**Campus delivery robot: product brief**

**What and why**
- A small four-wheel robot that carries parcels by itself between campus buildings.
- We fit it to each campus ourselves. We must be able to open it, repair it and change its software with ordinary workshop tools.
- We need about 10 a year. It is a low-cost product, and no campus order pays for much up front.

**Work**
- Payload 15 kg. Parcels have a base up to 220 × 150 mm and stand up to 200 mm high.
- Top speed 1.5 m/s.
- An 8-hour shift on one charge, driving about a third of the time.
- Ramps to 1:12, and kerbs to 20 mm taken straight on, with the load aboard.

**Size**
- At most 460 mm wide, 550 mm long and 400 mm high without its parcel.
- At most 10 kg empty, so that one person can lift it.
- It must turn round within a 600 mm circle, because it uses lifts and narrow corridors.

**Place**
- Dry paths and corridors. A spill or a short shower must not reach the electronics.
- People lean on it: 200 N on its front or rear edge must neither break it nor tip it when it is empty.
- The load floor takes 150 N from a hand.

**Safety**
- Anyone beside it can stop it at once, even if the software has crashed. It stays stopped until an operator resets it.
- With its power lost, it holds still on a 1:12 ramp. From top speed it stops within 2 m, also downhill.

**Operator and service**
- It finds its way and sees obstacles by itself.
- The operator reads its state and resets it on the robot.
- Our technicians connect by USB-C. That port and the charging point are covered when not in use.
- The battery comes out without unloading the robot or opening its body.

The designer's answer:

Places are in mm from a point on the floor midway between the wheels: x across, y to the rear, z up.

**Loads that follow from the brief**

The robot's pieces add up to about 8.1 kg without the leads. I calculate with a round 8 kg, so it weighs 23 kg loaded: 226 N, or 56 N a wheel. A 1:12 ramp pulls with 226 × 0.083 = 19 N. One wheel may take 250 N from a kerb.

**Decisions**

1. **It steers by skidding.** A steered front wheel needs a pivot, and a 120 × 38 tyre turned 30 degrees reaches about 27 mm further out. That makes 418 mm of width about 473, over the limit, and the robot still can't turn on the spot. Four fixed, driven wheels can, within about 540 mm. The price is torque and tyre wear.

2. **The parcel rides on top, behind the lidar.** A low bay between the wheels would lower the load, but the braked rear motors leave only 155 mm between them, too little for a 150 mm parcel, the bay's walls and the motors' leads. The deck therefore steps down from z = 322 at the lidar to a recess at 306. The recess is 254 wide between the corner caps.

3. **The turn sets the motor's rating, and the kerb sets its peak.**
   - Turning on the spot with the load spread evenly, each tyre slides with 0.7 × 56 = 39 N. With axles at y = ±135 and tyres at x = ±175, 24 N of that lies along the wheel: 24 × 0.06 = 1.44 N m.
   - On a 20 mm kerb, with the rear wheels carrying everything, each needs 113 N × 0.045 m = 5.1 N m.
   - The ramp, at 0.4 m/s², needs (19 + 9) × 0.06 / 4 = 0.42 N m.
   - I choose 36 mm brushless motors with 27:1 planetary gearheads: 1.5 N m rated, 5.5 N m for 3 s, in gears good for 8 N m. A brushed motor of this torque is about 100 long; this one is 64. On 11.1 V, under the ramp's torque, it turns at about 260 rpm, and 1.5 m/s needs 239.

4. **Each wheel runs between two bearings.** A wheel hung on the gearhead's shaft puts every kerb blow into the gearhead. Instead, a turned aluminium hub runs in a 6802 in the motor housing. A hardened 8 mm pin in the hub runs in a 608 in an outer bracket. The bearings' middles are 35 apart and the tyre is 9.5 from the inner one, which takes 25.5/35 = 73 % of the load. It also takes the side thrust, held by a retainer and a snap ring. The 608 slides on its pin, so thrust doesn't bend the bracket. The gearhead's hexagon floats in the hub and carries torque alone.

5. **A wall keeps the parcel forward, and a roller catches the tail.** A 15 kg parcel, 200 high and centred at y = 142, lifts the front wheels at about 1.3 m/s², and at 0.5 up the ramp. The drivers therefore ramp the speed at 0.8 m/s², which the controller halves uphill. On a kerb, such a parcel tips the robot back. With the front wheels up, the centre of gravity of robot and parcel is about 23 ahead of the rear axle, but the kerb's edge, on which the rear wheels climb, is 45 ahead. So a 4 mm aluminium wall keeps the parcel's centre at y = 90 or further forward. Plain slots would let it lift out, so its ends are bent forward and held by a screw in each rear cap. Each cap has two inserts, and in the front ones the wall can also be turned round: its face stands at y = 152, 132 or 108. The centre of gravity is then 135 − 15 × 90 / 23 = 76 ahead on the level, and 76 − 260 × 20 / 270 = 57 on the kerb. The wall's ends reach down almost to the deck, which keeps it from turning about its screws, and water passes through the 4 mm under its middle to the drain. A longer wheelbase would also help, but axles at ±185 raise the turning torque to 1.7 N m, above the rating. So a 25 mm roller hangs 98 behind the rear axle, 10 off the floor, and catches the robot at about 6 degrees. At the foot of the ramp the tail drops 8.2, which leaves 1.8. Backing into a kerb may put about 545 N on the roller. A nylon castor wheel of its size is rated for 300 N, so it is turned from 6061 aluminium: on its 5 × 10 mm bore, 545 N is 11 N/mm², and the metal yields at about 240.

6. **A frame carries the load, and the skins come off.** Four posts, four crossbars and two rails, the bars being 20 × 20 aluminium profile, stand on a ribbed nylon floor. A load-bearing body would have to be taken apart for each repair. The walls slide into grooves in the posts. Of the walls, only the rear shell helps to carry the parcel, at the deck's rear edge; it also takes the strut's push when the roller backs into a kerb.

7. **Water is led out.** The 4 mm deck presses on foam tape round its edge, and the recess drains through a spout in the rear shell. Slots in the lower tubs let air in and water out. A gasket seals the lidar's base.

8. **Stopping needs no software.** A 40 mm stop button stands 21 beyond the upper rim. It opens the circuit of the drives' relay and of both rear brakes, which springs then close. A latch keeps the drives off until the operator resets it on the display. The brakes hold 2 × 0.035 × 27 / 0.06 = 31 N.

9. **One pack lasts the shift while new.** Electronics take 15 W, and driving adds 24 W for a third of the time: 23 W. A bought 200 Wh pack gives 8.7 h. It drops out through a door under the floor.

10. **Power stays low, signals high.** Drivers, relay, fuses and converter sit on the floor; the computer and control board sit on a tray above the battery. Each motor's leads rise through an 18 mm hole that passes their plugs, and a slit grommet closes it. The lidar's lead has slack for lifting the deck.

**Making ten a year**

No moulds: at this number their cost would never be recovered.
- **Posts, brackets, rims, shells, caps and wheels:** printed in PETG. Posts lie on their sides and brackets on their outer faces, so the layers run along the posts and down the brackets' legs. Bearing seats are bored afterwards.
- **Motor housings:** printed in ASA, because the winding may reach 85 °C.
- **Floor:** PA12 powder, in one piece with its ribs and bosses.
- **Deck and side panels:** cut ABS sheet; the deck's step is bent hot.
- **Crossbars and rails:** sawn 6063 profile, drilled and tapped.
- **Hubs:** turned and milled 6061. The tail roller is turned from it too.
- **Ledges, retainers and parcel wall:** laser-cut 5052 sheet. The wall's ends are bent and only then drilled, because holes so near the bend would be pulled out of shape. Its edges are rounded by hand.
- **Bought:** motors, tyres, bearings, lidar, display, battery, computer and drivers.

**Assembly and service**

1. Fit the lower crossbars, power parts, battery straps, tray and boards to the floor.
2. Build the posts, ledges, rails and upper crossbars into a frame on it.
3. Screw on the lower rims, tail strut and sensor pod.
4. Build each motor, hub and bearing into its housing, then fit housing, wheel and bracket. Slots in the bracket let it find its height before it is tightened.
5. Slide down the front and rear shells, fitted out on the bench, then the side panels.
6. Fit the deck with the front rim, then lidar, remaining rims and caps. Screw the parcel wall to the rear caps.
7. Put in the battery from below.

A wheel comes off after its bracket. Its motor then comes out inboard, and the housing stays on.

**Check against the brief**

| Target | Verdict |
|---|---|
| Parcel 220 × 150 | Met: about 154 long is free in front of the parcel wall at y = 152, and 242 wide between its screws |
| 15 kg; 150 N on the load floor | To be tested; estimated sag 0.35 mm |
| 1.5 m/s | Met at the pack's nominal 11.1 V: 260 rpm against 239. Missed near the end of the charge: below 9.9 V even the unloaded motor is too slow (290 × 9.9 / 12 = 239), so it needs a faster winding |
| 8 h | 8.7 h calculated, 8 if the low sensors draw 2 W; to be tested with them. Even without them, a pack that has lost more than 8 % (1 − 8 × 23 / 200) falls short, so a larger one must be found |
| Ramp 1:12 | Torque met: 0.42 N m against 1.5. The 1.8 under the roller at the ramp's foot is to be tested with loaded tyres |
| Kerb 20 mm | Torque suffices, and with the parcel wall in its right place the weight stays about 12 ahead of the kerb's edge (57 − 45). Grip falls short: with the edge 45 ahead of the axle and 40 below, the rear wheels need a friction of about 1, not 0.7. Larger or grippier tyres, and their torque in a turn, have to be worked out, then tested. Missed without that wall and with the parcel against the rear wall |
| 460 × 550 × 400 | Met: 418 × 482 × 356 |
| 10 kg | Estimated at 8.1 kg without the leads; to be weighed |
| 600 mm circle | Met in size: about 540; turning with the load to be tested |
| 200 N on an edge | Rear: the nose lifts, then the roller holds it (tilted by 6 degrees, 200 N × 42 mm = 8 N m against 78 N × about 220 mm = 17). Front: missed. Strength to be tested |
| Spill or shower | To be tested; the rear shell's open air slots and the motors' bare encoders and plugs need covers first |
| Stop and reset | Provided by the circuit; to be tested. The only button is at the right rear, so a second must be added at the left front |
| Hold on the ramp | Met: 31 N against 19 |
| Stop within 2 m | Estimated 1.5 m downhill with the gears' drag; to be tested. The brakes alone (31 − 19 = 12 N) take over 2 m, so without that drag they must be stronger |
| Finding its way | Lidar, inertial sensor and computer fitted; to be tested on site. Missed for obstacles below the lidar's scan plane, about 345 high, and behind a parcel more than about 40 high |
| Display, covered ports | Met: touch display, and one hatch over both ports |
| Service by USB-C | Missed for a laptop: the port leads to a host port of the computer, and a laptop is a host too. A bridge must be added |
| Ordinary tools | Met: 2 to 4 mm hexagon keys, cross-head screwdriver, spanners |
| Battery access | It fits out sideways under the robot, 58 high against 84. Reaching the door's screws with the robot loaded is to be tested |
| Low cost | Not costed |

**Trade-offs, and changes needed before release**
- At the front rim, 200 N × 81 mm is 16 N m against the empty robot's 78 N × 135 mm = 11, so it noses down. A front roller would strike kerbs first. The front shell and rim must be shortened until even the rim's foremost point, now 99 mm ahead of the axle (234 − 135), is less than 46 mm ahead (69 N × 135 / 200, at a cautious 7 kg with the weight midway, both to be checked on scales). The sensor pod then needs another place, and whether the lidar, the display and its plugs still fit has to be worked out.
- The parcel wall helps only in the right place: at y = 152 for parcels at least 124 deep, at 132 from 84 and at 108 from 36. Labels on the caps must say so; the model has none yet. Moving it takes a 2 mm hexagon key, which the operator gets with the robot. Behind a parcel less than 36 deep, the operator puts packing that makes it up to 36. Without the wall, a parcel against the rear wall sets the robot down on its roller astride a kerb, from a crawl. It stops and calls its operator. A tall, heavy parcel still further back can go over, so a sensor must stop the robot from starting without the wall. Shorter, heavy parcels against the parcel wall are to be tested on the kerb.
- Coming off a kerb, the roller may briefly take about 410 N, and backing into one about 545 N. The roller bears that, but its pin, its strut and the rear shell behind them still have to be calculated for that load, and made stronger where they fall short.
- With the parcel centred at y = 90, the rear wheels need about 2.1 N m each to turn on the spot, which the drivers allow for only 3 s. Whether a half turn fits into that, and the motors' heat, must be worked out; if not, they need a higher rating.
- A parcel more than about 40 high hides the view behind from the lidar. Reverse is held to 0.5 m/s, because a stop there can lift the front wheels. Distance sensors round the lower rim must cover what the lidar can't see, both behind the parcel and below the scan plane. Their number, places and leads have to be worked out. They can draw 2 W (200 / 8 − 23) before the shift suffers.

The model that follows doesn't have the shorter front, the low sensors, the second stop button or the parcel wall's sensor yet, and its tail is not yet calculated for 545 N. I hold back its release for all five: without them, someone could be hurt.

design.py (build123d, millimetres) builds the pieces and their assembly, and ends with product, the parts list, where each made piece names the folder of its shop programs. Its other words: bodies: what moves as one, the first standing still; joins: how the copies of a body hold; joints: a tree, each at 0 in the pose drawn; holds_by: the pair that keeps a setting, or hand, or load; stops: copies that meet at the end of a range; couples: gears, screws, belts and cables; rolls: how it runs on the floor; cables: drawn only; order: each copy with the way it comes from, and how far; show: about six seconds of the product at work; along: threaded on before the wire is fixed; carries: the load of its use; yearly: how many are made in a year; spec: the ratings, loads, sizes and flows of such a product; drives: what moves each axis; tools: tool points with their payload; unit: two parts of one bought reducer or screw. Part 1 of 3:

FILE: design.py
"""Four-wheel skid-steer campus delivery robot. The display end is the front and faces -y; the robot's left is +x."""

import math

from build123d import *


# ---------------------------------------------------------------- sizes

gap, end_gap = 0.2, 0.4  # play between printed pieces, and at the ends of the long ones
FRONT, REAR = -1, 1

# Axles
axle_y, axle_z, wheel_x = 135, 60, 175

# White shell: an octagon in plan. The rims' sections are (out from its face, height).
shell_x, wall, side_t = 150, 2.5, 2  # the end shells are printed, the side panels are sheet
side_y = {FRONT: 173, REAR: 183}  # where the straight sides end
end_y = {FRONT: 225, REAR: 237}
end_flat = {FRONT: 98, REAR: 72}  # half the width of the end's flat face
shell_z0, shell_z1 = 110, 317  # edges inside the rims' grooves
groove_play = 0.3
groove_in = -wall - groove_play
lip_in = groove_in - 2.7
lug_along, lug_in, lug_t, lug_seat = 0.45, 18, 9, 6  # lugs on the corner facets, screwed from below
lug_h, lug_pad = {FRONT: 21, REAR: 75}, (11, 15)  # the rear lugs hold the tail strut when it backs into a kerb: tall gussets, on pads of the tub
hook_z, hook_h, hook_t, hook_rib = 268, 20, 5, 4  # each end shell's hooks slide down over a rib on its two posts

# Lower rim
lower_z0, lower_crease, lower_z1, lower_out = 84, 101, 128, 3
lower_in = lower_out - (lower_crease - lower_z0)
ledge_in, tub_t = -28, 2.5
relief_x, relief_w, relief_h, relief_y = 20, 90, 2, -201  # shallow relief in the front rim's lower edge
inlet_y, inlet_size, inlet_pitch = {FRONT: -185, REAR: 192}, (16, 3), 7  # the tubs' slots let air in and water out, away from the boards

# Upper rim and caps
upper_z0, upper_crease, upper_z1, upper_out = 287, 312, 330, 9
upper_top = upper_out - (upper_z1 - upper_crease)
upper_in, upper_in_z, upper_lip_z = -20, 327.5, 314
front_seam_z, seam_w, seam_t = 294.5, 0.7, 0.4  # fine seams show on the front rim, the posts and the motor housings
skirt_t, skirt_z = 2.5, 309  # the rim is hollow from below, behind its skirt
cap_w, cap_out, cap_z1, cap_in, cap_in_z = 60, 13, 332.5, -23, 330.5
cap_top = cap_out - (cap_z1 - upper_crease)
cap_screw_z, cap_seat, cap_tongue, cap_play = 321, -1, 0.3, 0.05
cap_set = 0.5  # a cap can be set so far up or down, to bear on the rims
cap_pocket = (-20, -10, 50, 328.5)  # inner edge, outer edge, length, floor

# Deck
deck_t, deck_z, recess_z = 4, 322, 306
step_y, step_angle, step_r = -42, 30, 20  # the step down into the recess
deck_in = lip_in - 0.3
recess_wall_t, rear_screw_z, rear_boss_w, seam_z = 5, 311, 10, 314.5
seal_w, seal_t, seal_gap = 3, 2, 1.4  # foam tape round the deck, squeezed by 30 % under the rims and caps
drain_along, drain_in, drain_d = 0.7, 29, 7  # the recess drains through a spout in a rear facet
# The parcel wall is screwed to the rear caps, and keeps the parcel's centre at y = 90 or further forward.
# Its ends are bent forward; in the front inserts it can also be turned round.
parcel_screw_y, parcel_screw_in = (142, 122), 10  # the caps' inserts, and how far the screws lie ahead of the wall's face
parcel_wall_t, parcel_wall_top, parcel_tab, parcel_bend, parcel_drip = 4, 334, 18, 6, 4
# The sealed edge is carried all round: by a ledge on each side, a shelf in the rear shell and five screws into the front rim
# Under 150 N on a patch 40 square, anywhere in the recess, it sinks 0.35 at most, and the foam is squeezed by 0.6.
deck_side_x, ledge_t, ledge_screw_z, ledge_window_d = 137, 1.9, 292, 22
shelf_t, deck_screw_in, deck_screw_along = 1.5, 11.5, 0.3

# Posts
post_w, post_x0, post_x1 = 50, 135, 157
foot_x1, bar_seat_x = 153, 146  # behind the wheel the post is flush with the lower rim
post_head = (-15, -5, 326)  # inner face, outer face, top
post_groove, post_face_t = 3, 3
post_y0, post_y1 = axle_y - post_w / 2, axle_y + post_w / 2
bolt_y = 17.5  # screws each side of a post's middle
post_seam_z = 144

# Brackets
arm_w, arm_z0, arm_shoulder, arm_crown = 54, 134, 151, 155.5
leg_x0, leg_x1, nose_r = 197, 209, 19
slot_top, slot_w, slot_foot, slot_r = 137, 24, 80.5, 5.5
arm_bolt_z, arm_pin_z, arm_bolt_x = 144, 147.5, 200
dowel_d, dowel_l, dowel_seat_d = 4, 16, 3.97
arm_set = 0.5  # slots let a bracket find its height on the stub axle before its screws are tightened

# Wheels: widths count from the tyre's middle plane; the webs and the boss count from where the halves meet, web_shift outboard of it
web_shift = 4
tyre_r, tyre_w, bead_r, bead_z = 60, 38, 46, 13.5
rim_r, rim_face, dish_r, web_t, boss_r, boss_face = 49, 19.5, 40, 2.5, 22, 16.5
tread_grooves, tread_pitches, tread_depth = (-11, -4, 4, 11), 36, 1.2
wheel_ribs, wheel_bolt_r, wheel_bolt_z = 6, 13, 9  # the screws end inside the hub's flange, clear of the motor screws' heads
bead_teeth, bead_tooth = 18, 1.2  # they key the tyre to the wheel

# The hub runs in a 6802 bearing in the motor housing, and its stub axle in a 608 in the bracket
# The 6802 takes three quarters of the wheel's load (59 N; 188 N on a kerb, of 1250 that it bears) and the skid's thrust both ways (57 N):
# its inner ring is pressed on between the hub's collar and a snap ring, and its outer ring lies between the housing's shoulder and a retainer.
# The 608 floats, so that no thrust bends the bracket. The gearmotor's hexagon floats in the hub, and so carries torque alone.
hub_flange_d, hub_flange_t, hub_d, hub_lip_d, hub_collar_d = 34, 5, 16, 11, 17.5
bearing_z, bearing_float = leg_x0 - wheel_x - web_shift, 1
hub_z0, hub_z1, hub_step_z = -web_t - hub_flange_t, bearing_z - bearing_float, 9
bearing_bore, bearing_d, bearing_w = 8, 22, 7
inboard_bore, inboard_d, inboard_w, inboard_x = 15, 24, 5, 163
inboard_z = inboard_x - wheel_x - web_shift
bearing_seat_d, inboard_seat_d = bearing_d - 0.08, inboard_d - 0.08
journal_d = inboard_bore + 0.01  # m5: the ring that turns under the load is tight
snap_groove_d, snap_groove_w, snap_ring_t, snap_ring_b, snap_land = 14.4, 1.3, 1.2, 1.5, 1.2  # snap ring SW 15, DIN 9925
hub_end_z = inboard_z - snap_groove_w - snap_land
retainer_d, retainer_bore, retainer_t = 38, 21.5, 1.21  # held by the motor's four screws
access_w = 6.35  # notches in the hub's flange pass those screws and their key
stub_d, stub_l = bearing_bore - 0.01, 16  # g6: the stub slides in the bearing, so the bracket comes off with its bearing
hex_play, hex_depth, hex_pilot_d, hex_pilot_l, hub_hole_d = 0.15, 12, 7.3, 15, 5.8

# 36 mm planetary gearmotor: four M3 on a 31 circle, 22 pilot, 8 mm shaft with a 7 mm hexagon
# It is brushless, because a brushed one of this torque is 100 long and would stand far out of its housing.
# The gearhead is the heavy-duty kind, with a wide output stage of hardened steel, for the kerbs.
motor_x, motor_ratio = 157.5, 27
gearhead_d, gearhead_l, can_d, can_l, encoder_l = 36, 34, 35, 24, 6
carrier_z = 15 - gearhead_l
motor_circle, motor_boss_d, motor_boss_l = 31, 22, 2
shaft_d, shaft_l, shaft_hex = 8, 12, 7
motor_l = gearhead_l + can_l + encoder_l
brake_d, brake_l, tail_shaft_d, tail_shaft_l = 24, 16, 3, 6
socket_lug_w, power_socket_r, sensor_socket_r = 20, 16.5, 23.5  # two sockets stand on the encoder's cap, above the brake

# Motor housings
housing_w, housing_x0, housing_z0, housing_x1 = 46, 122, 40, inboard_x + inboard_w
hood_x0, hood_z = 92, 78  # the motor's tail shows below the hood
pocket_w, pocket_r = gearhead_d + 0.3, 8  # the pocket's corners leave air round the motor
steady_x, steady_tilt, steady_l = 118, 22, 8  # two screws lean down on the motor's can
steady_r = can_d / 2 + steady_l - 0.5
housing_bolt_x = (100, 126)
housing_seams = [[(housing_x0, axle_z), (132, axle_z), (145, 70)], [(108, 75), (150, 75)]]  # (x, z) on both flanks
spigot_x, spigot_d, spigot_l, spigot_hole_l = (114, 143), 8, 3, 7  # two spigots of the floor locate each housing

# Floor and frame of 20 x 20 slot-6 profile
floor_z, floor_t, floor_x, floor_y = 90, 1.5, 137.7, 172
floor_top = floor_z + floor_t
pad_z, rib_z, rib_t, boss_z = 98, 102, 2, 104
bar, bar_core, bar_pocket, bar_tap_l = 20, 4.2, 3, 15
bar_l, rail_l, rail_x = 2 * (post_x0 + bar_pocket), 2 * axle_y - bar, 60
bar_hole_d = 5.5
frame_z = recess_z - deck_t
lower_bar_z, upper_bar_z = pad_z + bar / 2, frame_z - bar / 2
grommet_x, grommet_y, grommet_d, grommet_bore, grommet_lip = 60, 110, 18, 9, 1.5  # plugs pass the bare hole; the grommet is slit
lead_lane, brake_lane = 2, 3.2  # a motor's two leads lie so far each side of the grommet's middle, and a brake's so far ahead of it
rim_screw_z = lower_z0 + 2.5

# Anti-tip roller under the tail: the recess reaches behind the rear axle, and the roller catches the robot at 6 degrees
# It clears the floor at the foot of a 1:12 ramp (8.2) and with the front wheels on a 20 mm kerb (7.3), and rolls off a kerb behind the wheels.
roller_d, roller_w, roller_clear, roller_play, roller_pin_d = 25, 10, 10, 0.4, 5
roller_y, roller_z = end_y[REAR] + upper_out - roller_d / 2, roller_clear + roller_d / 2
strut_w, strut_t, strut_eye_r, strut_y0, strut_y1, strut_screw_y = 20, 6, 8, 147, 222, (153, 210)
roller_seat_d, bulkhead_t = roller_pin_d - 0.03, 4

# Front face: (x, z) of each fitting's centre, and its width and height
face_y = -end_y[FRONT]
display_at, window, display_size, display_t = (25.5, 232.5), (119, 71), (121, 76), 7
clamp_t, clamp_screws = 3, (48, 44)
display_foam, display_foam_gap = (100, 5, 3), 2
recess_at, recess_size, recess_depth = (21.5, 150.5), (47, 27), 4
switch_at, switch_bezel, switch_cut, panel_t = (21.5, 153.5), (26, 19), (22, 16), 2
rocker_tilt = 12
hatch_x, hatch_w, hatch_z0, hatch_z1, hatch_t, hatch_travel = -70.5, 47.4, 133.5, 203, 2.5, 23
guide_w, guide_z0, guide_proud, guide_lip = 55, 128.5, 5, 3
ridge_h, ridge_proud = 2.5, 1.5  # along the hatch's top edge
knob_z, knob_d, knob_l = 190.5, 16, 8
stop_washer_d, stop_washer_t = 8, 1  # gives the hatch an upright edge to meet under the domed head
hatch_stop_at = (-58.5, hatch_z1 + hatch_travel + stop_washer_d / 2)
port_z, port_size, port_depth, jack_x, service_x = 146.5, (40, 19), 4, -80, -61
stop_along, stop_z, stop_d, stop_travel = 0.42, 262, 22, 4  # stop button on a rear facet
stop_collar, stop_head_d, stop_head_l, stop_body_l = 12, 40, 14, 32  # its head stands 21 beyond the upper rim, in sight from above

# Lidar
lidar_y, lidar_base_r, lidar_base_h, lidar_r, lidar_z0, lidar_z1 = -87, 38.5, 11, 36.5, 14, 33.5
lidar_ear_r, lidar_ear_angle, lidar_nose, lidar_seat = 44, 20, (48, 61), 7
lidar_ear_d, lidar_neck_w, lidar_hollow_d, lidar_lead_d = 14, 11, 26, 3
lidar_foot_d, lidar_foot_h, gasket_t = 7, 1, 1.5  # the base stands on four feet, and squeezes a foam gasket round them by a third
sealing_washer = (3.2, 7, 0.5)  # bore, outside and thickness of the nylon washer under each of its screws
lens_angles, lens_d, lens_z = (-70, -13), 11, 23.5
mount_y1, mount_foot_y, mount_fork = -64, -100, 6

# Sensor pod under the nose
pod_y, pod_size, pod_z0, pod_screw_x = -178, (62, 35), 72, 25

# Battery, tray and boards
battery_size, cradle_z, strap_w, strap_t, strap_x, strap_screw_y = (112, 68, 58), 110, 18, 5, 22, 48
battery_top = floor_top + battery_size[2]
battery_play, cradle_foam = 2, (18, 10, 3)  # each foam is squeezed by a third
bay_l, bay_w = (size + 2 * battery_play for size in battery_size[:2])
service_x0, service_w = -116, 36  # the bay's opening runs on under the pack's plug and the fuses
door_t, door_lap, door_screws = 3, 5, (50, 43)
battery_foam, battery_foam_gap = (58, strap_w - 2, 6), 4
standoff_at, standoff_l = (80, 52), 65
tray_size, tray_t, tray_boss, tray_window = (190, 124), 2, 6.5, (40, 84)
tray_z = boss_z + standoff_l
board_z, board_t = tray_z + tray_t + tray_boss, 1.6
driver_y, driver_size, driver_holes = 88, (84.5, 62), (78, 56)
computer_size, computer_holes = (85, 56), [(x, y) for x in (-39, 19) for y in (-24.5, 24.5)]  # Raspberry Pi pattern, 58 x 49
control_size, control_holes = (70, 84), [(x, y) for x in (-31, 31) for y in (-38, 38)]
control_sockets = {  # middle of each keyed socket on the control board
    "driver 1": (18, -26), "driver 2": (18, 26), "inertial": (-28, -24), "stop circuit": (-28, 24),
    "5 V in": (27, 8), "5 V out": (27, -8), "serial": (-28, 0), "left brake": (6, 35.5), "right brake": (-4, 35.5),
}
adapter_holes, imu_holes = [(-7.5, 12), (7.5, 12)], [(-10, 0), (10, 0)]
fuse_holes, relay_holes = [(0, -23), (0, 23)], [(0, 20)]
terminal_holes, converter_holes = [(0, -32), (0, 32)], [(0, -28), (0, 28)]
ear_t = 2

# Width, height and depth of each socket; the contact springs grip the plug by plug_grip
usb_a, usb_c, micro_hdmi, xt60, mr30, sensor_plug = (12, 4.5, 10), (8.3, 2.4, 6), (5.8, 2.2, 6), (13.4, 6, 5), (12, 4, 4), (14, 3.5, 4)
plug_grip = 0.04

clearance_d = {2.2: 2.6, 2.9: 3.4, 3: 3.4, 4: 4.5, 5: 5.5}
pilot_d = {2.2: 1.75, 2.9: 2.3}

# ---------------------------------------------------------------- places

X, Y, Z = Vector(1, 0, 0), Vector(0, 1, 0), Vector(0, 0, 1)
UP, DOWN = (Align.CENTER, Align.CENTER, Align.MIN), (Align.CENTER, Align.CENTER, Align.MAX)
SIDES = (1, -1)
HERE, FLIP = Location(), Rot(180, 0, 0)


def at(x, y, z, way=Z):
    """A place whose z axis points along way; its x axis lies level."""
    return Plane((x, y, z), x_dir=Y if abs(way.X) > 0.5 else X, z_dir=way).location


def raised(places, by):
    return [place * Pos(0, 0, by) for place in places]


def on(place, spots, z=0):
    return [place * Pos(x, y, z) for x, y in spots]


def corner_of(end, out=0):
    """The two corners of one facet on the +x side, on an outline that stands out from the shell's face."""
    turn = math.atan2(shell_x - end_flat[end], end_y[end] - side_y[end])
    return [(shell_x + out, end * (side_y[end] + out * math.tan(turn / 2))),
            (end_flat[end] + out * math.tan((math.pi / 2 - turn) / 2), end * (end_y[end] + out))]


def end_line(end, out=0, start=axle_y):
    """One end of the octagon, from the left posts round to the right."""
    left = [(shell_x + out, end * start), *corner_of(end, out)]
    return left + [(-x, y) for x, y in reversed(left)]


def facet(end, side, along, z):
    """A place on a corner facet: x points out of the shell, z up."""
    (x0, y0), (x1, y1) = corner_of(end)
    angle = math.degrees(math.atan2(end * (x0 - x1), side * abs(y1 - y0)))
    return Location((side * (x0 + along * (x1 - x0)), y0 + along * (y1 - y0), z), (0, 0, angle))


def on_face(spot, depth=0):
    """A place on the front face, looking out of it."""
    return at(spot[0], face_y + depth, spot[1], -Y)


# A corner's own frame lies on the ground under the middle of its axle, with x pointing outboard.
CORNERS = {"front left": Location((0, -axle_y, 0)), "rear left": Location((0, axle_y, 0)),
           "front right": Location((0, -axle_y, 0), (0, 0, 180)), "rear right": Location((0, axle_y, 0), (0, 0, 180))}


def at_corners(places):
    return [corner * place for corner in CORNERS.values() for place in places]


WHEEL = Location((wheel_x + web_shift, 0, axle_z), (0, 90, 0))
MOTOR = Location((motor_x, 0, axle_z), (0, 90, 0))
MOTOR_HOLES = PolarLocations(motor_circle / 2, 4, 45).local_locations
MOTOR_SOCKET, SENSOR_SOCKET = (Pos(-r, 0, -motor_l) * Rot(0, 180, 90) for r in (power_socket_r, sensor_socket_r))
BRAKED = ["rear left", "rear right"]
WHEEL_HOLES = PolarLocations(wheel_bolt_r, 4).local_locations
STEADY_HOLES = [Location((steady_x, 0, axle_z), (-s * (90 - steady_tilt), 0, 0)) * Pos(0, 0, steady_r) for s in SIDES]
SPIGOTS = [at(x, 0, floor_z) for x in spigot_x]
HOUSING_HOLES = [at(x, s * bolt_y, floor_z) for x in housing_bolt_x for s in SIDES]
FOOT_HOLES = [at((post_x0 + foot_x1) / 2, s * bolt_y, pad_z, -Z) for s in SIDES]
BAR_HOLES = [at(bar_seat_x, 0, z, X) for z in (lower_bar_z, upper_bar_z)]
ARM_HOLES = [at(post_x1, s * bolt_y, arm_bolt_z, X) for s in SIDES]
ARM_PIN = at(post_x1, 0, arm_pin_z, X)
CAP_HOLES = [at(shell_x + post_head[1], s * bolt_y, cap_screw_z, X) for s in SIDES]
CAP_MIDDLE = [at(shell_x + post_head[1], 0, cap_screw_z, X)]
LEDGE_SEATS = [at(post_x0, s * bolt_y, ledge_screw_z, -X) for s in SIDES]  # a post has one each side, so that it suits any corner
LEDGE_HOLES = [at(s * post_x0, e * (axle_y - bolt_y), ledge_screw_z, -s * X) for s in SIDES for e in (FRONT, REAR)]
STRUT_HOLES = [at(0, y, z, -Z) for y, z in zip(strut_screw_y, (floor_z, lower_z0))]
ROLLER = at(0, roller_y, roller_z, X)

FLOOR_BAR_HOLES = [at(s * rail_x, e * axle_y, pad_z) for s in SIDES for e in (FRONT, REAR)]
GROMMETS = [at(s * grommet_x, e * grommet_y, floor_z) for s in SIDES for e in (FRONT, REAR)]
SIDE_RIM_HOLES = [at(shell_x - 21, y, rim_screw_z, -Z) for y in (-80, 0, 80)]
END_RIM_HOLES = {e: [at(x, e * (floor_y - 6), rim_screw_z, -Z) for x in (-105, -45, 45, 105)] for e in (FRONT, REAR)}
HALF_TURNS = [HERE, Location((0, 0, 0), (0, 0, 180))]
RIM_SCREWS = [turn * p for turn in HALF_TURNS for p in SIDE_RIM_HOLES] + END_RIM_HOLES[FRONT] + END_RIM_HOLES[REAR]
LUGS = {e: [facet(e, s, lug_along, shell_z0) * Pos(-lug_in, 0) for s in SIDES] for e in (FRONT, REAR)}

POD = at(0, pod_y, pod_z0)
POD_HOLES = [at(s * pod_screw_x, pod_y, lower_z0, -Z) for s in SIDES]
IMU = POD * Pos(0, 0, 6)
BATTERY = at(0, 0, floor_top)
BATTERY_SOCKET = at(-battery_size[0] / 2 - 6, 0, 12, -X)
DOOR_HOLES = [at(s * door_screws[0], e * door_screws[1], floor_z, -Z) for s in SIDES for e in SIDES]
STRAPS = [Pos(s * strap_x, 0) for s in SIDES]
STRAP_FEET = [at(0, s * strap_screw_y, boss_z) for s in SIDES]
STRAP_HOLES = [strap * foot for strap in STRAPS for foot in STRAP_FEET]
STANDOFFS = [at(s * standoff_at[0], e * standoff_at[1], boss_z) for s in SIDES for e in SIDES]
DRIVERS = [turn * Pos(0, -driver_y, boss_z) for turn in HALF_TURNS]
DRIVER_HOLES = [(s * driver_holes[0] / 2, e * driver_holes[1] / 2) for s in SIDES for e in SIDES]
FUSES, TERMINALS, RELAY, CONVERTER = at(-106, 0, boss_z), at(-108, -72, boss_z), at(-108, 72, boss_z), at(108, 0, boss_z)
DRIVER_BOSSES = [p for driver in DRIVERS for p in on(driver, DRIVER_HOLES)]
POWER_BOSSES = on(FUSES, fuse_holes) + on(TERMINALS, terminal_holes) + on(RELAY, relay_holes) + on(CONVERTER, converter_holes)
COMPUTER, ADAPTER, CONTROL = Location((-55, 0, board_z), (0, 0, -90)), at(-4, 14, board_z), at(55, 0, board_z)
SMALL_BOSSES = on(COMPUTER, computer_holes) + on(ADAPTER, adapter_holes)
CONTROL_BOSSES = on(CONTROL, control_holes)
COMPUTER_USB = [at(45, y, board_t + z, X) for y in (-19, -1) for z in (4, 12.2)]
COMPUTER_POWER, COMPUTER_VIDEO = at(-31.3, -29, board_t + 1.8, -Y), at(-16.5, -29, board_t + 1.8, -Y)
COMPUTER_SERIAL = at(-26, 24.5, board_t + 8.5)
ADAPTER_USB = at(0, -18, board_t + 1.8, -Y)

DISPLAY = on_face(display_at, wall)
DISPLAY_USB, DISPLAY_VIDEO = at(-20, 0, -display_t - 7, -Z), at(-38, 0, -display_t - 7, -Z)
CLAMP_SPOTS = [(s * clamp_screws[0], e * clamp_screws[1]) for s in SIDES for e in SIDES]
CLAMP = at(display_at[0], face_y + wall + display_t + display_foam_gap, display_at[1], Y)
SWITCH = on_face(switch_at, recess_depth)
JACK, SERVICE = on_face((jack_x, port_z), port_depth), on_face((service_x, port_z), port_depth)
HATCH = on_face((hatch_x, hatch_z0), -gap)
KNOB = HATCH * Pos(0, knob_z - hatch_z0, hatch_t)
STOP = facet(REAR, -1, stop_along, stop_z) * Rot(0, 90, 0)
LIDAR = at(0, lidar_y, deck_z)
LIDAR_EARS = PolarLocations(lidar_ear_r, 2, lidar_ear_angle).local_locations
LIDAR_HOLES = [Pos(p.position) for p in LIDAR_EARS] + [Pos(s * 14, -50) for s in SIDES]
LENSES = [Rot(0, 0, angle) * at(lidar_r, 0, lens_z, X) for angle in lens_angles]
MOUNT_FEET = [at(s * rail_x, mount_foot_y, frame_z, -Z) for s in SIDES]
DECK_GROMMET = at(0, lidar_y, deck_z - deck_t)
DECK_RIM_HOLES = ([at(x, face_y + deck_screw_in, deck_z, -Z) for x in (70, 0, -70)]
                  + [at(*(facet(FRONT, s, deck_screw_along, deck_z) * Pos(-deck_screw_in, 0)).position, -Z) for s in SIDES])
REAR_HOLE = at(0, end_y[REAR] + upper_in, rear_screw_z, -Y)
REAR_SEAT = at(0, end_y[REAR], rear_screw_z, Y)
SPOUT = facet(REAR, 1, drain_along, frame_z)
DRAIN = SPOUT * Pos(-drain_in, 0)
PARCEL_HOLES = [at(s * (shell_x + cap_in), y, cap_screw_z, -s * X) for s in SIDES for y in parcel_screw_y]

# ---------------------------------------------------------------- features


def block(x0, x1, y0, y1, z0, z1, mode=Mode.ADD):
    with Locations(((x0 + x1) / 2, (y0 + y1) / 2, (z0 + z1) / 2)):
        Box(abs(x1 - x0), abs(y1 - y0), abs(z1 - z0), mode=mode)


def bosses(places, d, depth):
    """Round bosses that hang from their places."""
    with Locations(*places):
        Cylinder(d / 2, depth, align=DOWN)


def holes(places, d, depth):
    with Locations(*places):
        Cylinder(d / 2, depth, align=DOWN, mode=Mode.SUBTRACT)


def pads(places, w, h, depth, mode=Mode.ADD):
    """Square pads or pockets that hang from their places."""
    with Locations(*places):
        Box(w, h, depth, align=DOWN, mode=mode)


def lead_ins(places, d, size=0.4):
    with Locations(*places):
        Cone(d / 2, d / 2 + size, size, align=DOWN, mode=Mode.SUBTRACT)


def square_lead_ins(places, w, h, size=0.6):
    with BuildSketch(*[Plane(place) for place in places], mode=Mode.PRIVATE) as mouths:
        Rectangle(w + 2 * size, h + 2 * size)
    extrude(mouths.sketch, amount=-size, taper=45, mode=Mode.SUBTRACT)


def insert_holes(places, thread, length):
    """For the shop's stock of heat-set inserts, whose hole is 1 over the thread."""
    holes(places, thread + 1, length + 1.5)


def upright_slots(places, w, play, depth):
    """Slots, in a face that looks along x, that leave play up and down."""
    with BuildSketch(*[Plane(place) for place in places], mode=Mode.PRIVATE) as slots:
        SlotCenterToCenter(2 * play, w, rotation=90)
    extrude(slots.sketch, amount=-depth, mode=Mode.SUBTRACT)


def prism(plane, points, length, both=False, mode=Mode.ADD):
    with BuildSketch(plane, mode=Mode.PRIVATE) as section:
        Polygon(*points, align=None)
    extrude(section.sketch, amount=length, dir=plane.z_dir, both=both, mode=mode)


def turned(points, mode=Mode.ADD, centre=0):
    """Revolves (radius, z) points about an axis along z."""
    with BuildSketch(Plane.XZ, mode=Mode.PRIVATE) as section:
        Polygon(*[(centre + r, z) for r, z in points], align=None)
    revolve(section.sketch, Axis((centre, 0, 0), (0, 0, 1)), mode=mode)


def moulding(points, line, mode=Mode.ADD):
    """Sweeps a section along the shell's outline, mitred at each corner."""
    with BuildSketch(Plane((*line[0], 0), x_dir=X, z_dir=-Y), mode=Mode.PRIVATE) as section:
        Polygon(*points, align=None)
    sweep(section.sketch, Wire.make_polygon(line, close=False), transition=Transition.RIGHT, mode=mode)


def cut_at(y, keep):
    """Keeps what lies on one side of a plane across the robot."""
    split(bisect_by=Plane((0, y, 0), z_dir=keep * Y), keep=Keep.TOP)


def side_line(half):
    return [(shell_x, -half), (shell_x, half)]


# ---------------------------------------------------------------- rims, shells and deck

UPPER_OUTSIDE = [(upper_out, upper_z0), (upper_out, upper_crease), (upper_top, upper_z1), (upper_in, upper_in_z)]
wall_out, seal_z = upper_in + recess_wall_t, deck_z + seal_gap
RECESS_WALL = [(upper_in, recess_z + seal_gap), (wall_out, recess_z + seal_gap), (wall_out, seal_z), (upper_in, seal_z),
               (upper_in, seam_z + 0.5), (upper_in + 0.4, seam_z), (upper_in, seam_z - 0.5)]

step_turn = math.radians(step_angle)
step_mid_r = step_r + deck_t / 2
step_ramp = (deck_z - recess_z - 2 * step_mid_r * (1 - math.cos(step_turn))) / math.sin(step_turn)
step_run = 2 * step_mid_r * math.sin(step_turn) + step_ramp * math.cos(step_turn)


def lower_section(sheet):
    """The lower rim, with a groove for a wall so thick."""
    groove = -sheet - groove_play
    return [(gap, lower_z1), (lower_out - 0.8, lower_z1), (lower_out, lower_z1 - 0.8), (lower_out, lower_crease),
            (lower_in, lower_z0), (ledge_in, lower_z0), (ledge_in, floor_z), (-12, floor_z), (lower_out - 3, lower_crease + 1),
            (lip_in, shell_z0 - 2), (lip_in, shell_z0 + 5), (groove - 0.8, shell_z0 + 5), (groove, shell_z0 + 4), (groove, shell_z0), (gap, shell_z0)]


def upper_section(sheet):
    """The upper rim, with a groove for a wall so thick."""
    groove = -sheet - groove_play
    return [*UPPER_OUTSIDE, (upper_in, seal_z), (wall_out, seal_z), (wall_out, deck_z), (lip_in, deck_z), (lip_in, upper_lip_z), (groove - 0.6, upper_lip_z),
            (groove, upper_lip_z + 0.6), (groove, shell_z1), (gap, shell_z1), (gap, skirt_z + 0.8), (gap + 0.8, skirt_z),
            (upper_out - skirt_t, skirt_z), (upper_out - skirt_t, upper_z0)]


def under_deck(height, mode=Mode.ADD):
    """All that lies under a face which follows the deck, so high above its top."""
    crest_r, foot_r, base = step_r + deck_t + height, step_r - height, upper_bar_z
    crest = (step_y + crest_r * math.tan(step_turn / 2), deck_z + height)
    foot = (step_y + step_run - foot_r * math.tan(step_turn / 2), recess_z + height)
    with BuildSketch(Plane.YZ, mode=Mode.PRIVATE) as side:
        Polygon((face_y, base), (end_y[REAR], base), (end_y[REAR], foot[1]), foot, crest, (face_y, crest[1]), align=None)
        fillet(side.vertices().sort_by_distance((*crest, 0))[0], crest_r)
        fillet(side.vertices().sort_by_distance((*foot, 0))[0], foot_r)
    extrude(side.sketch, amount=shell_x + lip_in - gap, both=True, mode=mode)


def rim_screw_holes(places):
    holes(places, clearance_d[2.9] + end_gap, floor_z - rim_screw_z)
    holes(raised(places, rim_screw_z - lower_z0), 6.4, rim_screw_z - lower_z0)


def make_lower_side_rim():
    with BuildPart() as rim:
        moulding(lower_section(side_t), side_line(post_y0 - end_gap))
        rim_screw_holes(SIDE_RIM_HOLES)
    return rim.part


def lower_end_rim(end):
    """A shallow tub that carries one end shell and laps under the floor."""
    with BuildPart() as rim:
        moulding(lower_section(wall), end_line(end))
        prism(Plane.XY.offset(lower_z0), end_line(end, ledge_in + 2), tub_t)
        with BuildSketch(Plane.XY.offset(floor_z)):  # the ledge ends with the floor
            Polygon(*end_line(end, lower_in - 1.5)[::end], align=None)
            Rectangle(2 * shell_x, 2 * floor_y, mode=Mode.SUBTRACT)
        extrude(amount=lower_z0 + tub_t - floor_z, mode=Mode.SUBTRACT)
        block(-shell_x - ledge_in - 2, shell_x + ledge_in + 2, end * (floor_y - rib_t), end * floor_y, lower_z0, floor_z)
        pads(raised(END_RIM_HOLES[end], rim_screw_z - lower_z0), 12, floor_y - post_y1, floor_z - lower_z0)
        cut_at(end * (post_y1 + end_gap), end)
        if end == FRONT:
            bosses(LUGS[end], 11, shell_z0 - lower_z0 - 2)
        else:
            pads(LUGS[end], *lug_pad, shell_z0 - lower_z0 - 2)
        pads(raised(LUGS[end], 8), 2 * (lug_in - wall), 11, 8, Mode.SUBTRACT)
        holes(LUGS[end], clearance_d[3] + end_gap, lug_seat)
        holes(raised(LUGS[end], -lug_seat), 7, shell_z0 - lower_z0)
        rim_screw_holes(END_RIM_HOLES[end])
        with BuildSketch(Plane.XY.offset(lower_z0)):
            with Locations(*[(s * 58, inlet_y[end]) for s in SIDES]):
                with GridLocations(inlet_pitch, 0, 7, 1):
                    SlotOverall(*inlet_size, rotation=90)
        extrude(amount=tub_t, mode=Mode.SUBTRACT)
        if end == FRONT:
            lead_hole = [at(0, pod_y - 8, floor_z + 2)]  # the inertial sensor's lead; its collar keeps water out of the pod
            bosses(POD_HOLES, 8, 11)
            bosses(lead_hole, 13, floor_z + 2 - lower_z0)
            holes(POD_HOLES, pilot_d[2.9], 11)
            holes(lead_hole, 9, floor_z + 2 - lower_z0)
            block(relief_x - relief_w / 2 - tub_t, relief_x + relief_w / 2 + tub_t, relief_y + tub_t, face_y - lower_in, lower_z0, lower_z0 + relief_h + tub_t)
            for x0, x1 in ((relief_x - relief_w / 2, relief_x + 1), (relief_x + 3, relief_x + relief_w / 2)):
                notch = [(x0, lower_z0), (x1, lower_z0), (x1 - 2 * relief_h, lower_z0 + relief_h), (x0 + 2 * relief_h, lower_z0 + relief_h)]
                prism(Plane.XZ.offset(-relief_y), notch, relief_y - face_y, mode=Mode.SUBTRACT)
        else:  # a bulkhead leads the tail strut's push up into the shell
            y0, y1, base = floor_y + end_gap, end_y[REAR], lower_z0 + 1
            block(-strut_w / 2, strut_w / 2, post_y1 + end_gap, floor_y, lower_z0, floor_z)
            prism(Plane.YZ, [(y0, base), (y1 + lower_in, base), (y1 + 1, lower_crease), (y1 + 1, shell_z0 - 2), (y1 - 20, shell_z0 - 2), (y0, floor_z)],
                  bulkhead_t / 2, both=True)
            bosses(STRUT_HOLES[1:], 11, 12)
            insert_holes(STRUT_HOLES[1:], 4, 8)
    return rim.part


def make_lower_front_rim():
    return lower_end_rim(FRONT)


def make_lower_rear_rim():
    return lower_end_rim(REAR)


def upper_side_rim(side):
    """Its inner wall follows the deck down into the recess."""
    line = side_line(post_y0 - end_gap)
    with BuildPart() as rim:
        moulding(RECESS_WALL, line)
        under_deck(seal_gap, Mode.SUBTRACT)
        moulding(upper_section(side_t), line)
        if side < 0:
            mirror(about=Plane.YZ, mode=Mode.REPLACE)
    return rim.part


def make_upper_left_rim():
    return upper_side_rim(1)


def make_upper_right_rim():
    return upper_side_rim(-1)


def make_upper_front_rim():
    with BuildPart() as rim:
        moulding(upper_section(wall), end_line(FRONT))
        cut_at(-post_y1 - end_gap, FRONT)
        block(-shell_x - upper_in, shell_x + upper_in, -post_y1, -axle_y - cap_w / 2 - end_gap, deck_z, upper_z1, Mode.SUBTRACT)
        insert_holes(DECK_RIM_HOLES, 3, 4)
        pads([on_face((0, front_seam_z), -upper_out)], 2 * shell_x, seam_w, seam_t, Mode.SUBTRACT)
    return rim.part


def make_upper_rear_rim():
    with BuildPart() as rim:
        moulding(upper_section(wall), end_line(REAR))
        moulding(RECESS_WALL, end_line(REAR))
        cut_at(post_y1 + end_gap, REAR)
        holes([REAR_HOLE], 4, recess_wall_t)  # the screw comes from behind, and its tip shows in the insert
        holes(raised([REAR_SEAT], upper_out), 7, upper_out)
        with BuildSketch(Plane(REAR_HOLE * Pos(0, seam_z - rear_screw_z + 2.5))) as notch:  # finger notch
            Trapezoid(10, 5, 80, rotation=180)
            fillet(notch.vertices(), 0.8)
        extrude(amount=-1.4, mode=Mode.SUBTRACT)
        holes([REAR_HOLE * Pos(0, seam_z - rear_screw_z + 3.5)], 2, 2.4)
    return rim.part


def cap_body(floor):
    """A saddle over the post's head and the ends of two rims; its inner leg ends just above the deck, and behind that it presses on the seal."""
    inner_z, roof = floor + cap_set, floor + seal_gap
    outside = [(cap_out, upper_z0), (cap_out, upper_crease), (cap_top, cap_z1), (cap_in, cap_in_z), (cap_in, inner_z)]
    saddle = [(upper_in - gap, inner_z), (upper_in - gap, upper_in_z + cap_play), (upper_in, upper_in_z + cap_play), (upper_top, upper_z1 + cap_play),
              (upper_out + gap, upper_crease - gap), (upper_out + gap, upper_z0)]
    head_in, head_out, head_z = post_head
    face = post_x1 - shell_x + gap
    middle = [(upper_in - gap, inner_z), (upper_in - gap, roof), (head_in - gap, roof), (head_in - gap, head_z + cap_set),
              (head_out, head_z + cap_set), (head_out, upper_crease + cap_set), (face, upper_crease + cap_set), (face, upper_z0 + 0.8), (face + 0.8, upper_z0)]
    moulding(outside + saddle, side_line(cap_w / 2))
    moulding(outside + middle, side_line(post_w / 2 - gap))


def cap_holes():
    seat = cap_seat - post_head[1]
    for places, thread, bore in ((CAP_HOLES, 4, 8.7), (CAP_MIDDLE, 3, 6.7)):
        holes(raised(places, seat), thread + 2 * cap_set, seat)
        holes(raised(places, seat + 20), bore, 20)
    point = [(-2.4, cap_screw_z + 2.3), (2.4, cap_screw_z + 2.3), (0, cap_screw_z + 4.7)]  # the middle hole is a teardrop
    prism(Plane.YZ.offset(shell_x + cap_seat), point, 20, mode=Mode.SUBTRACT)
    inner, outer, length, bottom = cap_pocket
    with BuildSketch(Plane((shell_x + (inner + outer) / 2, 0, bottom)), mode=Mode.PRIVATE) as pocket:
        RectangleRounded(outer - inner, length, 3)
    extrude(pocket.sketch, amount=cap_z1 - bottom, mode=Mode.SUBTRACT)


def make_front_cap():
    with BuildPart() as cap:
        cap_body(deck_z)
        cap_holes()
    return cap.part


def rear_cap(side):
    """The rear caps reach down into the recess, and a tongue follows the rim round its corner."""
    (x0, y0), (x1, y1) = corner_of(REAR)
    line = [(shell_x, 0), (x0, y0 - axle_y), (x0 + cap_tongue * (x1 - x0), y0 + cap_tongue * (y1 - y0) - axle_y)]
    tongue = [(upper_top, upper_z1 + cap_play), (upper_top, cap_z1 - 0.2), (cap_in, cap_in_z), (cap_in, recess_z + cap_set),
              (upper_in - gap, recess_z + cap_set), (upper_in - gap, upper_in_z + cap_play), (upper_in, upper_in_z + cap_play)]
    with BuildPart() as cap:
        cap_body(recess_z)
        block(shell_x + cap_in - 1, shell_x + upper_top, post_w / 2 - gap, cap_w, recess_z, cap_z1, Mode.SUBTRACT)
        moulding(tongue, line)
        cap_holes()
        insert_holes([at(shell_x + cap_in, y - axle_y, cap_screw_z, -X) for y in parcel_screw_y], 3, 4)  # for the parcel wall
        if side < 0:
            mirror(about=Plane.XZ, mode=Mode.REPLACE)
    return cap.part


def make_rear_left_cap():
    return rear_cap(1)


def make_rear_right_cap():
    return rear_cap(-1)


def shell_wall(end):
    """An end shell's wall, with tongues for the posts' grooves, hooks for the posts and lugs for the lower rim."""
    moulding([(0, shell_z0), (0, shell_z1), (-wall, shell_z1), (-wall, shell_z0)], end_line(end))
    cut_at(end * (post_y1 - post_groove + 0.3), end)
    block(-shell_x, shell_x, end * axle_y, end * (post_y1 + gap), upper_crease - gap, shell_z1, Mode.SUBTRACT)
    for lug in LUGS[end]:
        reach = lug_in - 1
        prism(Plane(lug * Rot(90, 0, 0)), [(-5, 0), (reach, 0), (reach, lug_h[end]), (5, lug_t), (-5, lug_t)], 5, both=True)
    insert_holes([lug * FLIP for lug in LUGS[end]], 3, 6)
    near, catch, rib_x = post_y1 + end_gap, post_y1 - hook_rib - 0.3, post_x0 - hook_rib - end_gap
    hook = [(shell_x - 1, near), (rib_x, near), (rib_x, catch), (post_x0 - end_gap, catch), (post_x0 - end_gap, catch - hook_t), (rib_x - hook_t, catch - hook_t),
            (rib_x - hook_t, near + 2), (rib_x - hook_t + 3, near + hook_t), (shell_x - 7, near + hook_t), (shell_x - 1, near + hook_t + 6)]
    for side in SIDES:
        prism(Plane.XY.offset(hook_z - hook_h / 2), [(side * x, end * y) for x, y in hook], hook_h)


def make_front_shell():
    with BuildPart() as shell:
        shell_wall(FRONT)
        with BuildSketch(Plane(on_face(display_at))):
            RectangleRounded(*window, 1.5)
        extrude(amount=-wall, mode=Mode.SUBTRACT)
        bosses(on(CLAMP, CLAMP_SPOTS), 9, display_t + display_foam_gap)
        insert_holes(on(CLAMP, CLAMP_SPOTS), 3, 6)
        for spot, (w, h), depth in ((recess_at, recess_size, recess_depth), ((hatch_x, port_z), port_size, port_depth)):
            pads([on_face(spot)], w + 5, h + 5, depth + panel_t)
            pads([on_face(spot)], w, h, depth, Mode.SUBTRACT)
        pads([SWITCH], switch_cut[0] + gap, switch_cut[1] + gap, panel_t, Mode.SUBTRACT)
        holes([JACK], 8.3, panel_t)
        pads([SERVICE], 13 + gap, 8 + gap, panel_t, Mode.SUBTRACT)
        # Raised guides, open at the top, in which the hatch slides
        with BuildPart() as guides:
            block(hatch_x - guide_w / 2, hatch_x + guide_w / 2, face_y, face_y - guide_proud, guide_z0, hatch_z1)
            front = guides.faces().sort_by(Axis.Y)[0].edges().sort_by(Axis.Z)
            chamfer(front[:3], 1.5)
            slot = hatch_w / 2 + 0.3
            block(hatch_x - slot, hatch_x + slot, face_y, face_y - hatch_t - 0.5, hatch_z0, hatch_z1, Mode.SUBTRACT)
            block(hatch_x - slot + guide_lip, hatch_x + slot - guide_lip, face_y, face_y - guide_proud, hatch_z0 + guide_lip, hatch_z1, Mode.SUBTRACT)
        bosses([on_face(hatch_stop_at)], 10, 9)
        insert_holes([on_face(hatch_stop_at)], 4, 6)
    return shell.part


def make_rear_shell():
    inside = end_y[REAR] - wall
    reach, run = -wall - wall_out, drain_in + drain_d + 2
    with BuildPart() as shell:
        shell_wall(REAR)
        shelf = [(-wall, frame_z), (wall_out, frame_z), (wall_out, frame_z - shelf_t), (-wall, frame_z - shelf_t - reach)]
        moulding(shelf, end_line(REAR, start=post_y1 + end_gap))  # carries the deck's edge from post to post
        block(-rear_boss_w / 2, rear_boss_w / 2, inside - reach, inside, frame_z, upper_lip_z - gap)
        holes([REAR_SEAT], clearance_d[3], wall + reach)
        prism(Plane(SPOUT * Rot(90, 0, 0)), [(-1, 0), (-run, 0), (-run, -2), (-1, -1 - run)], drain_d / 2 + 3.5, both=True)
        holes(raised([DRAIN * Rot(0, -45, 0)], drain_d), drain_d + 2, 2 * run)
        holes([STOP], stop_d + 0.3, wall)
        with BuildSketch(Plane(at(0, end_y[REAR], 245, Y))):  # air outlet
            with GridLocations(9, 0, 11, 1):
                SlotOverall(44, 3, rotation=90)
        extrude(amount=-wall, mode=Mode.SUBTRACT)
    return shell.part


def side_panel_outline():
    """(along, up) from the middle of the lower edge."""
    tongue, shoulder = post_y0 + post_groove - end_gap, post_y0 - end_gap
    right = [(tongue, 0), (tongue, upper_crease - gap - shell_z0), (shoulder, upper_crease - gap - shell_z0), (shoulder, shell_z1 - shell_z0)]
    return right + [(-y, z) for y, z in reversed(right)]


def make_side_panel():
    with BuildPart() as panel:
        prism(Plane.XY, side_panel_outline(), side_t)
    return panel.part


def deck_outline():
    """The deck in plan, notched for the posts and the rear shell's boss. Between the posts it ends just beyond the ledges."""
    edge, notch = shell_x + deck_in, post_x0 - end_gap
    behind = [(deck_side_x, post_y0 - end_gap), (notch, post_y0 - end_gap), (notch, post_y1 + end_gap), (edge, post_y1 + end_gap)]
    notches = [(x, -y) for x, y in reversed(behind)] + behind
    boss = rear_boss_w / 2 + end_gap
    left = [*reversed(corner_of(FRONT, deck_in)), *notches, *corner_of(REAR, deck_in), (boss, end_y[REAR] + deck_in), (boss, end_y[REAR] + wall_out - end_gap)]
    return left + [(-x, y) for x, y in reversed(left)]


def deck_holes():
    """(x, y, diameter) of the holes. The lidar's are wide, so that its mount alone locates it."""
    screws = [(LIDAR * hole, clearance_d[4]) for hole in LIDAR_HOLES] + [(hole, clearance_d[3]) for hole in DECK_RIM_HOLES]
    return [(p.position.X, p.position.Y, d) for p, d in [*screws, (DECK_GROMMET, grommet_d), (DRAIN, drain_d)]]


def make_deck():
    with BuildPart() as deck:
        prism(Plane.XY.offset(frame_z - 1), deck_outline(), deck_z - frame_z + 2)
        under_deck(0, Mode.INTERSECT)
        under_deck(-deck_t, Mode.SUBTRACT)
        for x, y, d in deck_holes():
            holes([at(x, y, deck_z)], d, deck_z - frame_z)
    return deck.part


def make_deck_seal():  # as it comes off the roll, stuck round the deck
    with BuildPart() as seal:
        for out, mode in ((upper_in + 1 + seal_w, Mode.ADD), (upper_in + 1, Mode.SUBTRACT)):
            left = [*reversed(corner_of(FRONT, out)), *corner_of(REAR, out)]
            prism(Plane.XY.offset(frame_z), left + [(-x, y) for x, y in reversed(left)], upper_z1 - frame_z, mode=mode)
        under_deck(seal_t, Mode.INTERSECT)
        under_deck(0, Mode.SUBTRACT)
    return seal.part

def make_deck_ledge():  # stands on edge under the seal, on the ribs of two posts, and follows the deck's step
    half, foot, top = rail_l / 2 - 0.5, hook_z + hook_h / 2 + 2, deck_z - deck_t
    with BuildPart() as ledge:
        block(0, ledge_t, -half, half, upper_bar_z, deck_z)
        under_deck(-deck_t, Mode.INTERSECT)
        block(0, ledge_t, -half, half, foot, upper_bar_z)
        fillet(ledge.edges().filter_by(Axis.X).filter_by(lambda e: abs(e.center().Y) > half - 1), 2)
        holes([at(ledge_t, e * (axle_y - bolt_y), ledge_screw_z, X) for e in (FRONT, REAR)], clearance_d[4], ledge_t)
        holes([at(ledge_t, step_y - k * (ledge_window_d + 5), (foot + top) / 2, X) for k in range(3)], ledge_window_d, ledge_t)
    return ledge.part


def make_parcel_wall():  # bent sheet; its ends reach down almost to the deck, and water passes under its middle
    half, t, bottom = shell_x + cap_in, parcel_wall_t, recess_z + cap_set
    with BuildPart() as plate:
        block(-half, half, -parcel_tab, t, bottom, parcel_wall_top)
        block(t - half, half - t, -parcel_tab, 0, bottom, parcel_wall_top, Mode.SUBTRACT)
        fillet(plate.edges().filter_by(Axis.X).group_by(Axis.Y)[0], 3)
        fillet(plate.edges().filter_by(Axis.Z).group_by(Axis.Y)[1], parcel_bend)
        fillet(plate.edges().filter_by(Axis.Z).group_by(Axis.Y)[-1], parcel_bend + t)
        block(12 - half, half - 12, 0, t, bottom, recess_z + parcel_drip, Mode.SUBTRACT)
        holes([at(s * (half - t), -parcel_screw_in, cap_screw_z, -s * X) for s in SIDES], clearance_d[3], t)
    return plate.part


def make_lidar_gasket():  # closed-cell EPDM as it is cut; it seals round the lead's hole and each screw's
    (nose_w, nose_l), inset = lidar_nose, 0.3
    with BuildPart() as gasket:
        with BuildSketch():
            Circle(lidar_base_r - inset)
            with Locations((0, -nose_l / 2)):
                RectangleRounded(nose_w, nose_l, 9)
            with Locations(*LIDAR_EARS):
                Circle(lidar_ear_d / 2 - inset)
            SlotCenterToCenter(2 * lidar_ear_r, lidar_neck_w - 2 * inset, rotation=lidar_ear_angle)
        extrude(amount=gasket_t)
        holes(raised(LIDAR_HOLES, gasket_t), lidar_foot_d + end_gap, gasket_t)
        holes([Pos(0, 0, gasket_t)], lidar_hollow_d, gasket_t)
    return gasket.part


def make_hatch():
    top, half = hatch_z1 - hatch_z0, hatch_w / 2 - guide_lip - gap
    with BuildPart() as hatch:
        block(-hatch_w / 2, hatch_w / 2, 0, top, 0, hatch_t)
        chamfer(hatch.edges().filter_by(Axis.Z).group_by(Axis.Y)[0], 1)
        prism(Plane.YZ, [(top - ridge_h - ridge_proud, hatch_t), (top, hatch_t), (top, hatch_t + ridge_proud), (top - ridge_h, hatch_t + ridge_proud)], half, both=True)
        with Locations(at(0, knob_z - hatch_z0, 0, -Z)):
            CounterSinkHole(clearance_d[3] / 2, 3.4, counter_sink_angle=90)
    return hatch.part


def make_knob():
    with BuildPart() as knob:
        Cylinder(knob_d / 2, knob_l, align=UP)
        chamfer(knob.edges().filter_by(GeomType.CIRCLE), 0.5)
        holes([at(0, 0, knob_l)], 3.1, knob_l)
        insert_holes([at(0, 0, 0, -Z)], 3, 4)
    return knob.part


def make_display_clamp():
    w, h = display_size
    with BuildPart() as clamp:
        with BuildSketch():
            RectangleRounded(w + 2, h + 2, 3)
            with Locations(*[(x, math.copysign(h / 2, y)) for x, y in CLAMP_SPOTS]):
                SlotCenterToCenter(2 * clamp_screws[1] - h, 10, rotation=90)
            RectangleRounded(w - 14, h - 14, 3, mode=Mode.SUBTRACT)
        extrude(amount=clamp_t)
        holes(on(HERE, CLAMP_SPOTS, clamp_t), clearance_d[3], clamp_t)
    return clamp.part


def make_sensor_pod():
    w, l = pod_size
    height = lower_z0 - pod_z0
    screws = on(HERE, [(s * pod_screw_x, 0) for s in SIDES], height)
    with BuildPart() as pod:
        with BuildSketch():
            RectangleRounded(w, l, 2)
        extrude(amount=height)
        chamfer(pod.edges().group_by(Axis.Z)[0], 1.2)
        pads([at(0, 0, height)], 2 * pod_screw_x - 10, l - 5, height - 2, Mode.SUBTRACT)
        bosses(on(HERE, imu_holes, 6), 5.5, 4)
        holes(on(HERE, imu_holes, 6), pilot_d[2.2], 6)
        holes(screws, clearance_d[2.9], height)
        holes(raised(screws, 3 - height * 0.75), 6.4, 6)
        holes([at(0, 8, 2)], 3, 2)  # weep hole
        block(8.4, 9.6, -l / 2, -l / 2 + 1, 0, height, Mode.SUBTRACT)
    return pod.part


# ---------------------------------------------------------------- frame


def make_floor():
    with BuildPart() as floor:
        block(-floor_x, floor_x, -floor_y, floor_y, floor_z, floor_top)
        chamfer(floor.edges().filter_by(Axis.Z), 8)
        for side in SIDES:
            for y in (axle_y - bar / 2 + rib_t / 2, axle_y + bar / 2 - rib_t / 2):
                block(-floor_x, floor_x, side * y - rib_t / 2, side * y + rib_t / 2, floor_z, pad_z)
            for x in (driver_holes[0] / 2, standoff_at[0], floor_x - rib_t / 2):
                block(side * x - rib_t / 2, side * x + rib_t / 2, -post_y0, post_y0, floor_z, rib_z)
            block(-floor_x, floor_x, side * standoff_at[1] - rib_t / 2, side * standoff_at[1] + rib_t / 2, floor_z, rib_z)
        pads(at_corners([at((foot_x1 + housing_bolt_x[0] - 6) / 2, 0, pad_z)]), foot_x1 - housing_bolt_x[0] + 6, post_w, pad_z - floor_z)
        pads(at_corners([at(sum(housing_bolt_x) / 2, 0, pad_z)]), 38, bar - 2 * rib_t, pad_z - floor_top, Mode.SUBTRACT)
        pads(at_corners([at(sum(housing_bolt_x) / 2, s * (post_w + bar - 2 * rib_t) / 4, pad_z) for s in SIDES]), 15, (post_w - bar) / 2 - rib_t,
             pad_z - floor_top, Mode.SUBTRACT)
        with Locations(*at_corners([spigot * FLIP for spigot in SPIGOTS])):
            Cylinder(spigot_d / 2, spigot_l, align=UP)
        chamfer(floor.edges().group_by(Axis.Z)[0], 0.6)
        # The battery's bay, open below
        pads([at(0, 0, cradle_z)], bay_l + 2 * rib_t, bay_w + 2 * rib_t, cradle_z - floor_z)
        pads([at(0, 0, cradle_z)], bay_l, bay_w, cradle_z - floor_z, Mode.SUBTRACT)
        square_lead_ins([at(0, 0, floor_z, -Z)], bay_l, bay_w)
        block(service_x0, -bay_l / 2 - rib_t, -service_w / 2, service_w / 2, floor_z, cradle_z, Mode.SUBTRACT)
        block(-bay_l / 2 - rib_t, 0, -12, 12, floor_z, cradle_z, Mode.SUBTRACT)
        bosses(DOOR_HOLES + STRUT_HOLES[:1], 10, rib_z - floor_z)
        insert_holes(DOOR_HOLES + STRUT_HOLES[:1], 4, 8)
        block(-rib_t, rib_t, axle_y + bar / 2, strut_screw_y[0] - 4, floor_z, pad_z)
        pads([RELAY], 20, 20, boss_z - floor_z)
        pads([RELAY], 16, 16, boss_z - floor_top, Mode.SUBTRACT)
        rim_bosses = [at(p.position.X, p.position.Y, rib_z) for p in RIM_SCREWS]
        bosses(rim_bosses, 7.5, rib_z - floor_z)
        bosses(DRIVER_BOSSES + POWER_BOSSES, 7.5, boss_z - floor_z)
        bosses(STANDOFFS + STRAP_HOLES, 11, boss_z - floor_z)
        pads(FLOOR_BAR_HOLES, 12, bar, pad_z - floor_z)
        holes(rim_bosses, pilot_d[2.9], rib_z - floor_z)
        holes(DRIVER_BOSSES + POWER_BOSSES, pilot_d[2.9], 10)
        insert_holes(STANDOFFS + STRAP_HOLES, 4, 8)
        holes(FLOOR_BAR_HOLES, 6, pad_z - floor_z)
        holes(at_corners(raised(HOUSING_HOLES + FOOT_HOLES, pad_z - floor_z)), clearance_d[4], pad_z - floor_z)
        holes(at_corners(raised(FOOT_HOLES, pad_z - floor_z)), 8.4, 3)
        holes(raised(GROMMETS, floor_t), grommet_d, floor_t)
    return floor.part


def make_tail_strut():  # bears on the rear tub and forks round the anti-tip roller
    under, bridge = lower_z0 - strut_t, roller_z + roller_d / 2 + 1 + strut_t
    eye = [(roller_y + strut_eye_r * math.cos(math.radians(a)), roller_z + strut_eye_r * math.sin(math.radians(a))) for a in (18, 228)]
    with BuildPart() as strut:
        with BuildSketch(Plane.YZ):
            Polygon((strut_y0, floor_z), (strut_y0, under), (post_y1, under), eye[1], eye[0], (strut_y1, lower_z0), (post_y1, lower_z0), (post_y1, floor_z),
                    align=None)
            with Locations((roller_y, roller_z)):
                Circle(strut_eye_r)
        extrude(amount=strut_w / 2, both=True)
        with BuildSketch(Plane.YZ) as window:
            Polygon((post_y1 + 9, under), (roller_y - 25, bridge), (roller_y - 4, bridge), (strut_y1 - 4.5, under), align=None)
            fillet(window.vertices(), 2)
        extrude(amount=strut_w / 2, both=True, mode=Mode.SUBTRACT)
        holes(raised([ROLLER], roller_w / 2 + roller_play), roller_d + 2, roller_w + 2 * roller_play)
        mouth = raised([ROLLER], strut_w / 2)
        holes(mouth, roller_seat_d, strut_w)
        lead_ins(mouth, roller_seat_d)
        holes(raised(STRUT_HOLES, strut_t), clearance_d[4], strut_t)
        holes(raised(STRUT_HOLES, strut_t + 50), 8, 50)  # the screws and their key come up from below
    return strut.part


def make_tail_roller():  # turned, because a nylon one of this size doesn't bear a kerb
    return make_ring(roller_pin_d + gap, roller_d, -roller_w / 2, roller_w / 2)


def make_battery_door():  # four screws from below free the pack, its plug and the fuses
    x, y = (size + 6 for size in door_screws)
    half = [(bay_l / 2 + door_lap, y), (-x, y), (-x - y + service_w / 2 + door_lap, service_w / 2 + door_lap), (service_x0 - door_lap, service_w / 2 + door_lap)]
    with BuildPart() as door:
        prism(Plane.XY.offset(floor_z - door_t), half + [(u, -v) for u, v in reversed(half)], door_t)
        fillet(door.edges().filter_by(Axis.Z), 4)
        # Ribs carry the pack and locate the door in the opening
        with GridLocations((bay_l - 5) / 4, 0, 5, 1):
            pads([at(0, 0, floor_top)], 4, bay_w - 1, floor_t)
        block(service_x0 + 0.5, 0, -2, 2, floor_z, floor_top)
        holes(raised(DOOR_HOLES, door_t), clearance_d[4], door_t)
        holes([at(-bay_l / 2 - 20, 10, floor_z)], 3, door_t)  # weep hole
    return door.part
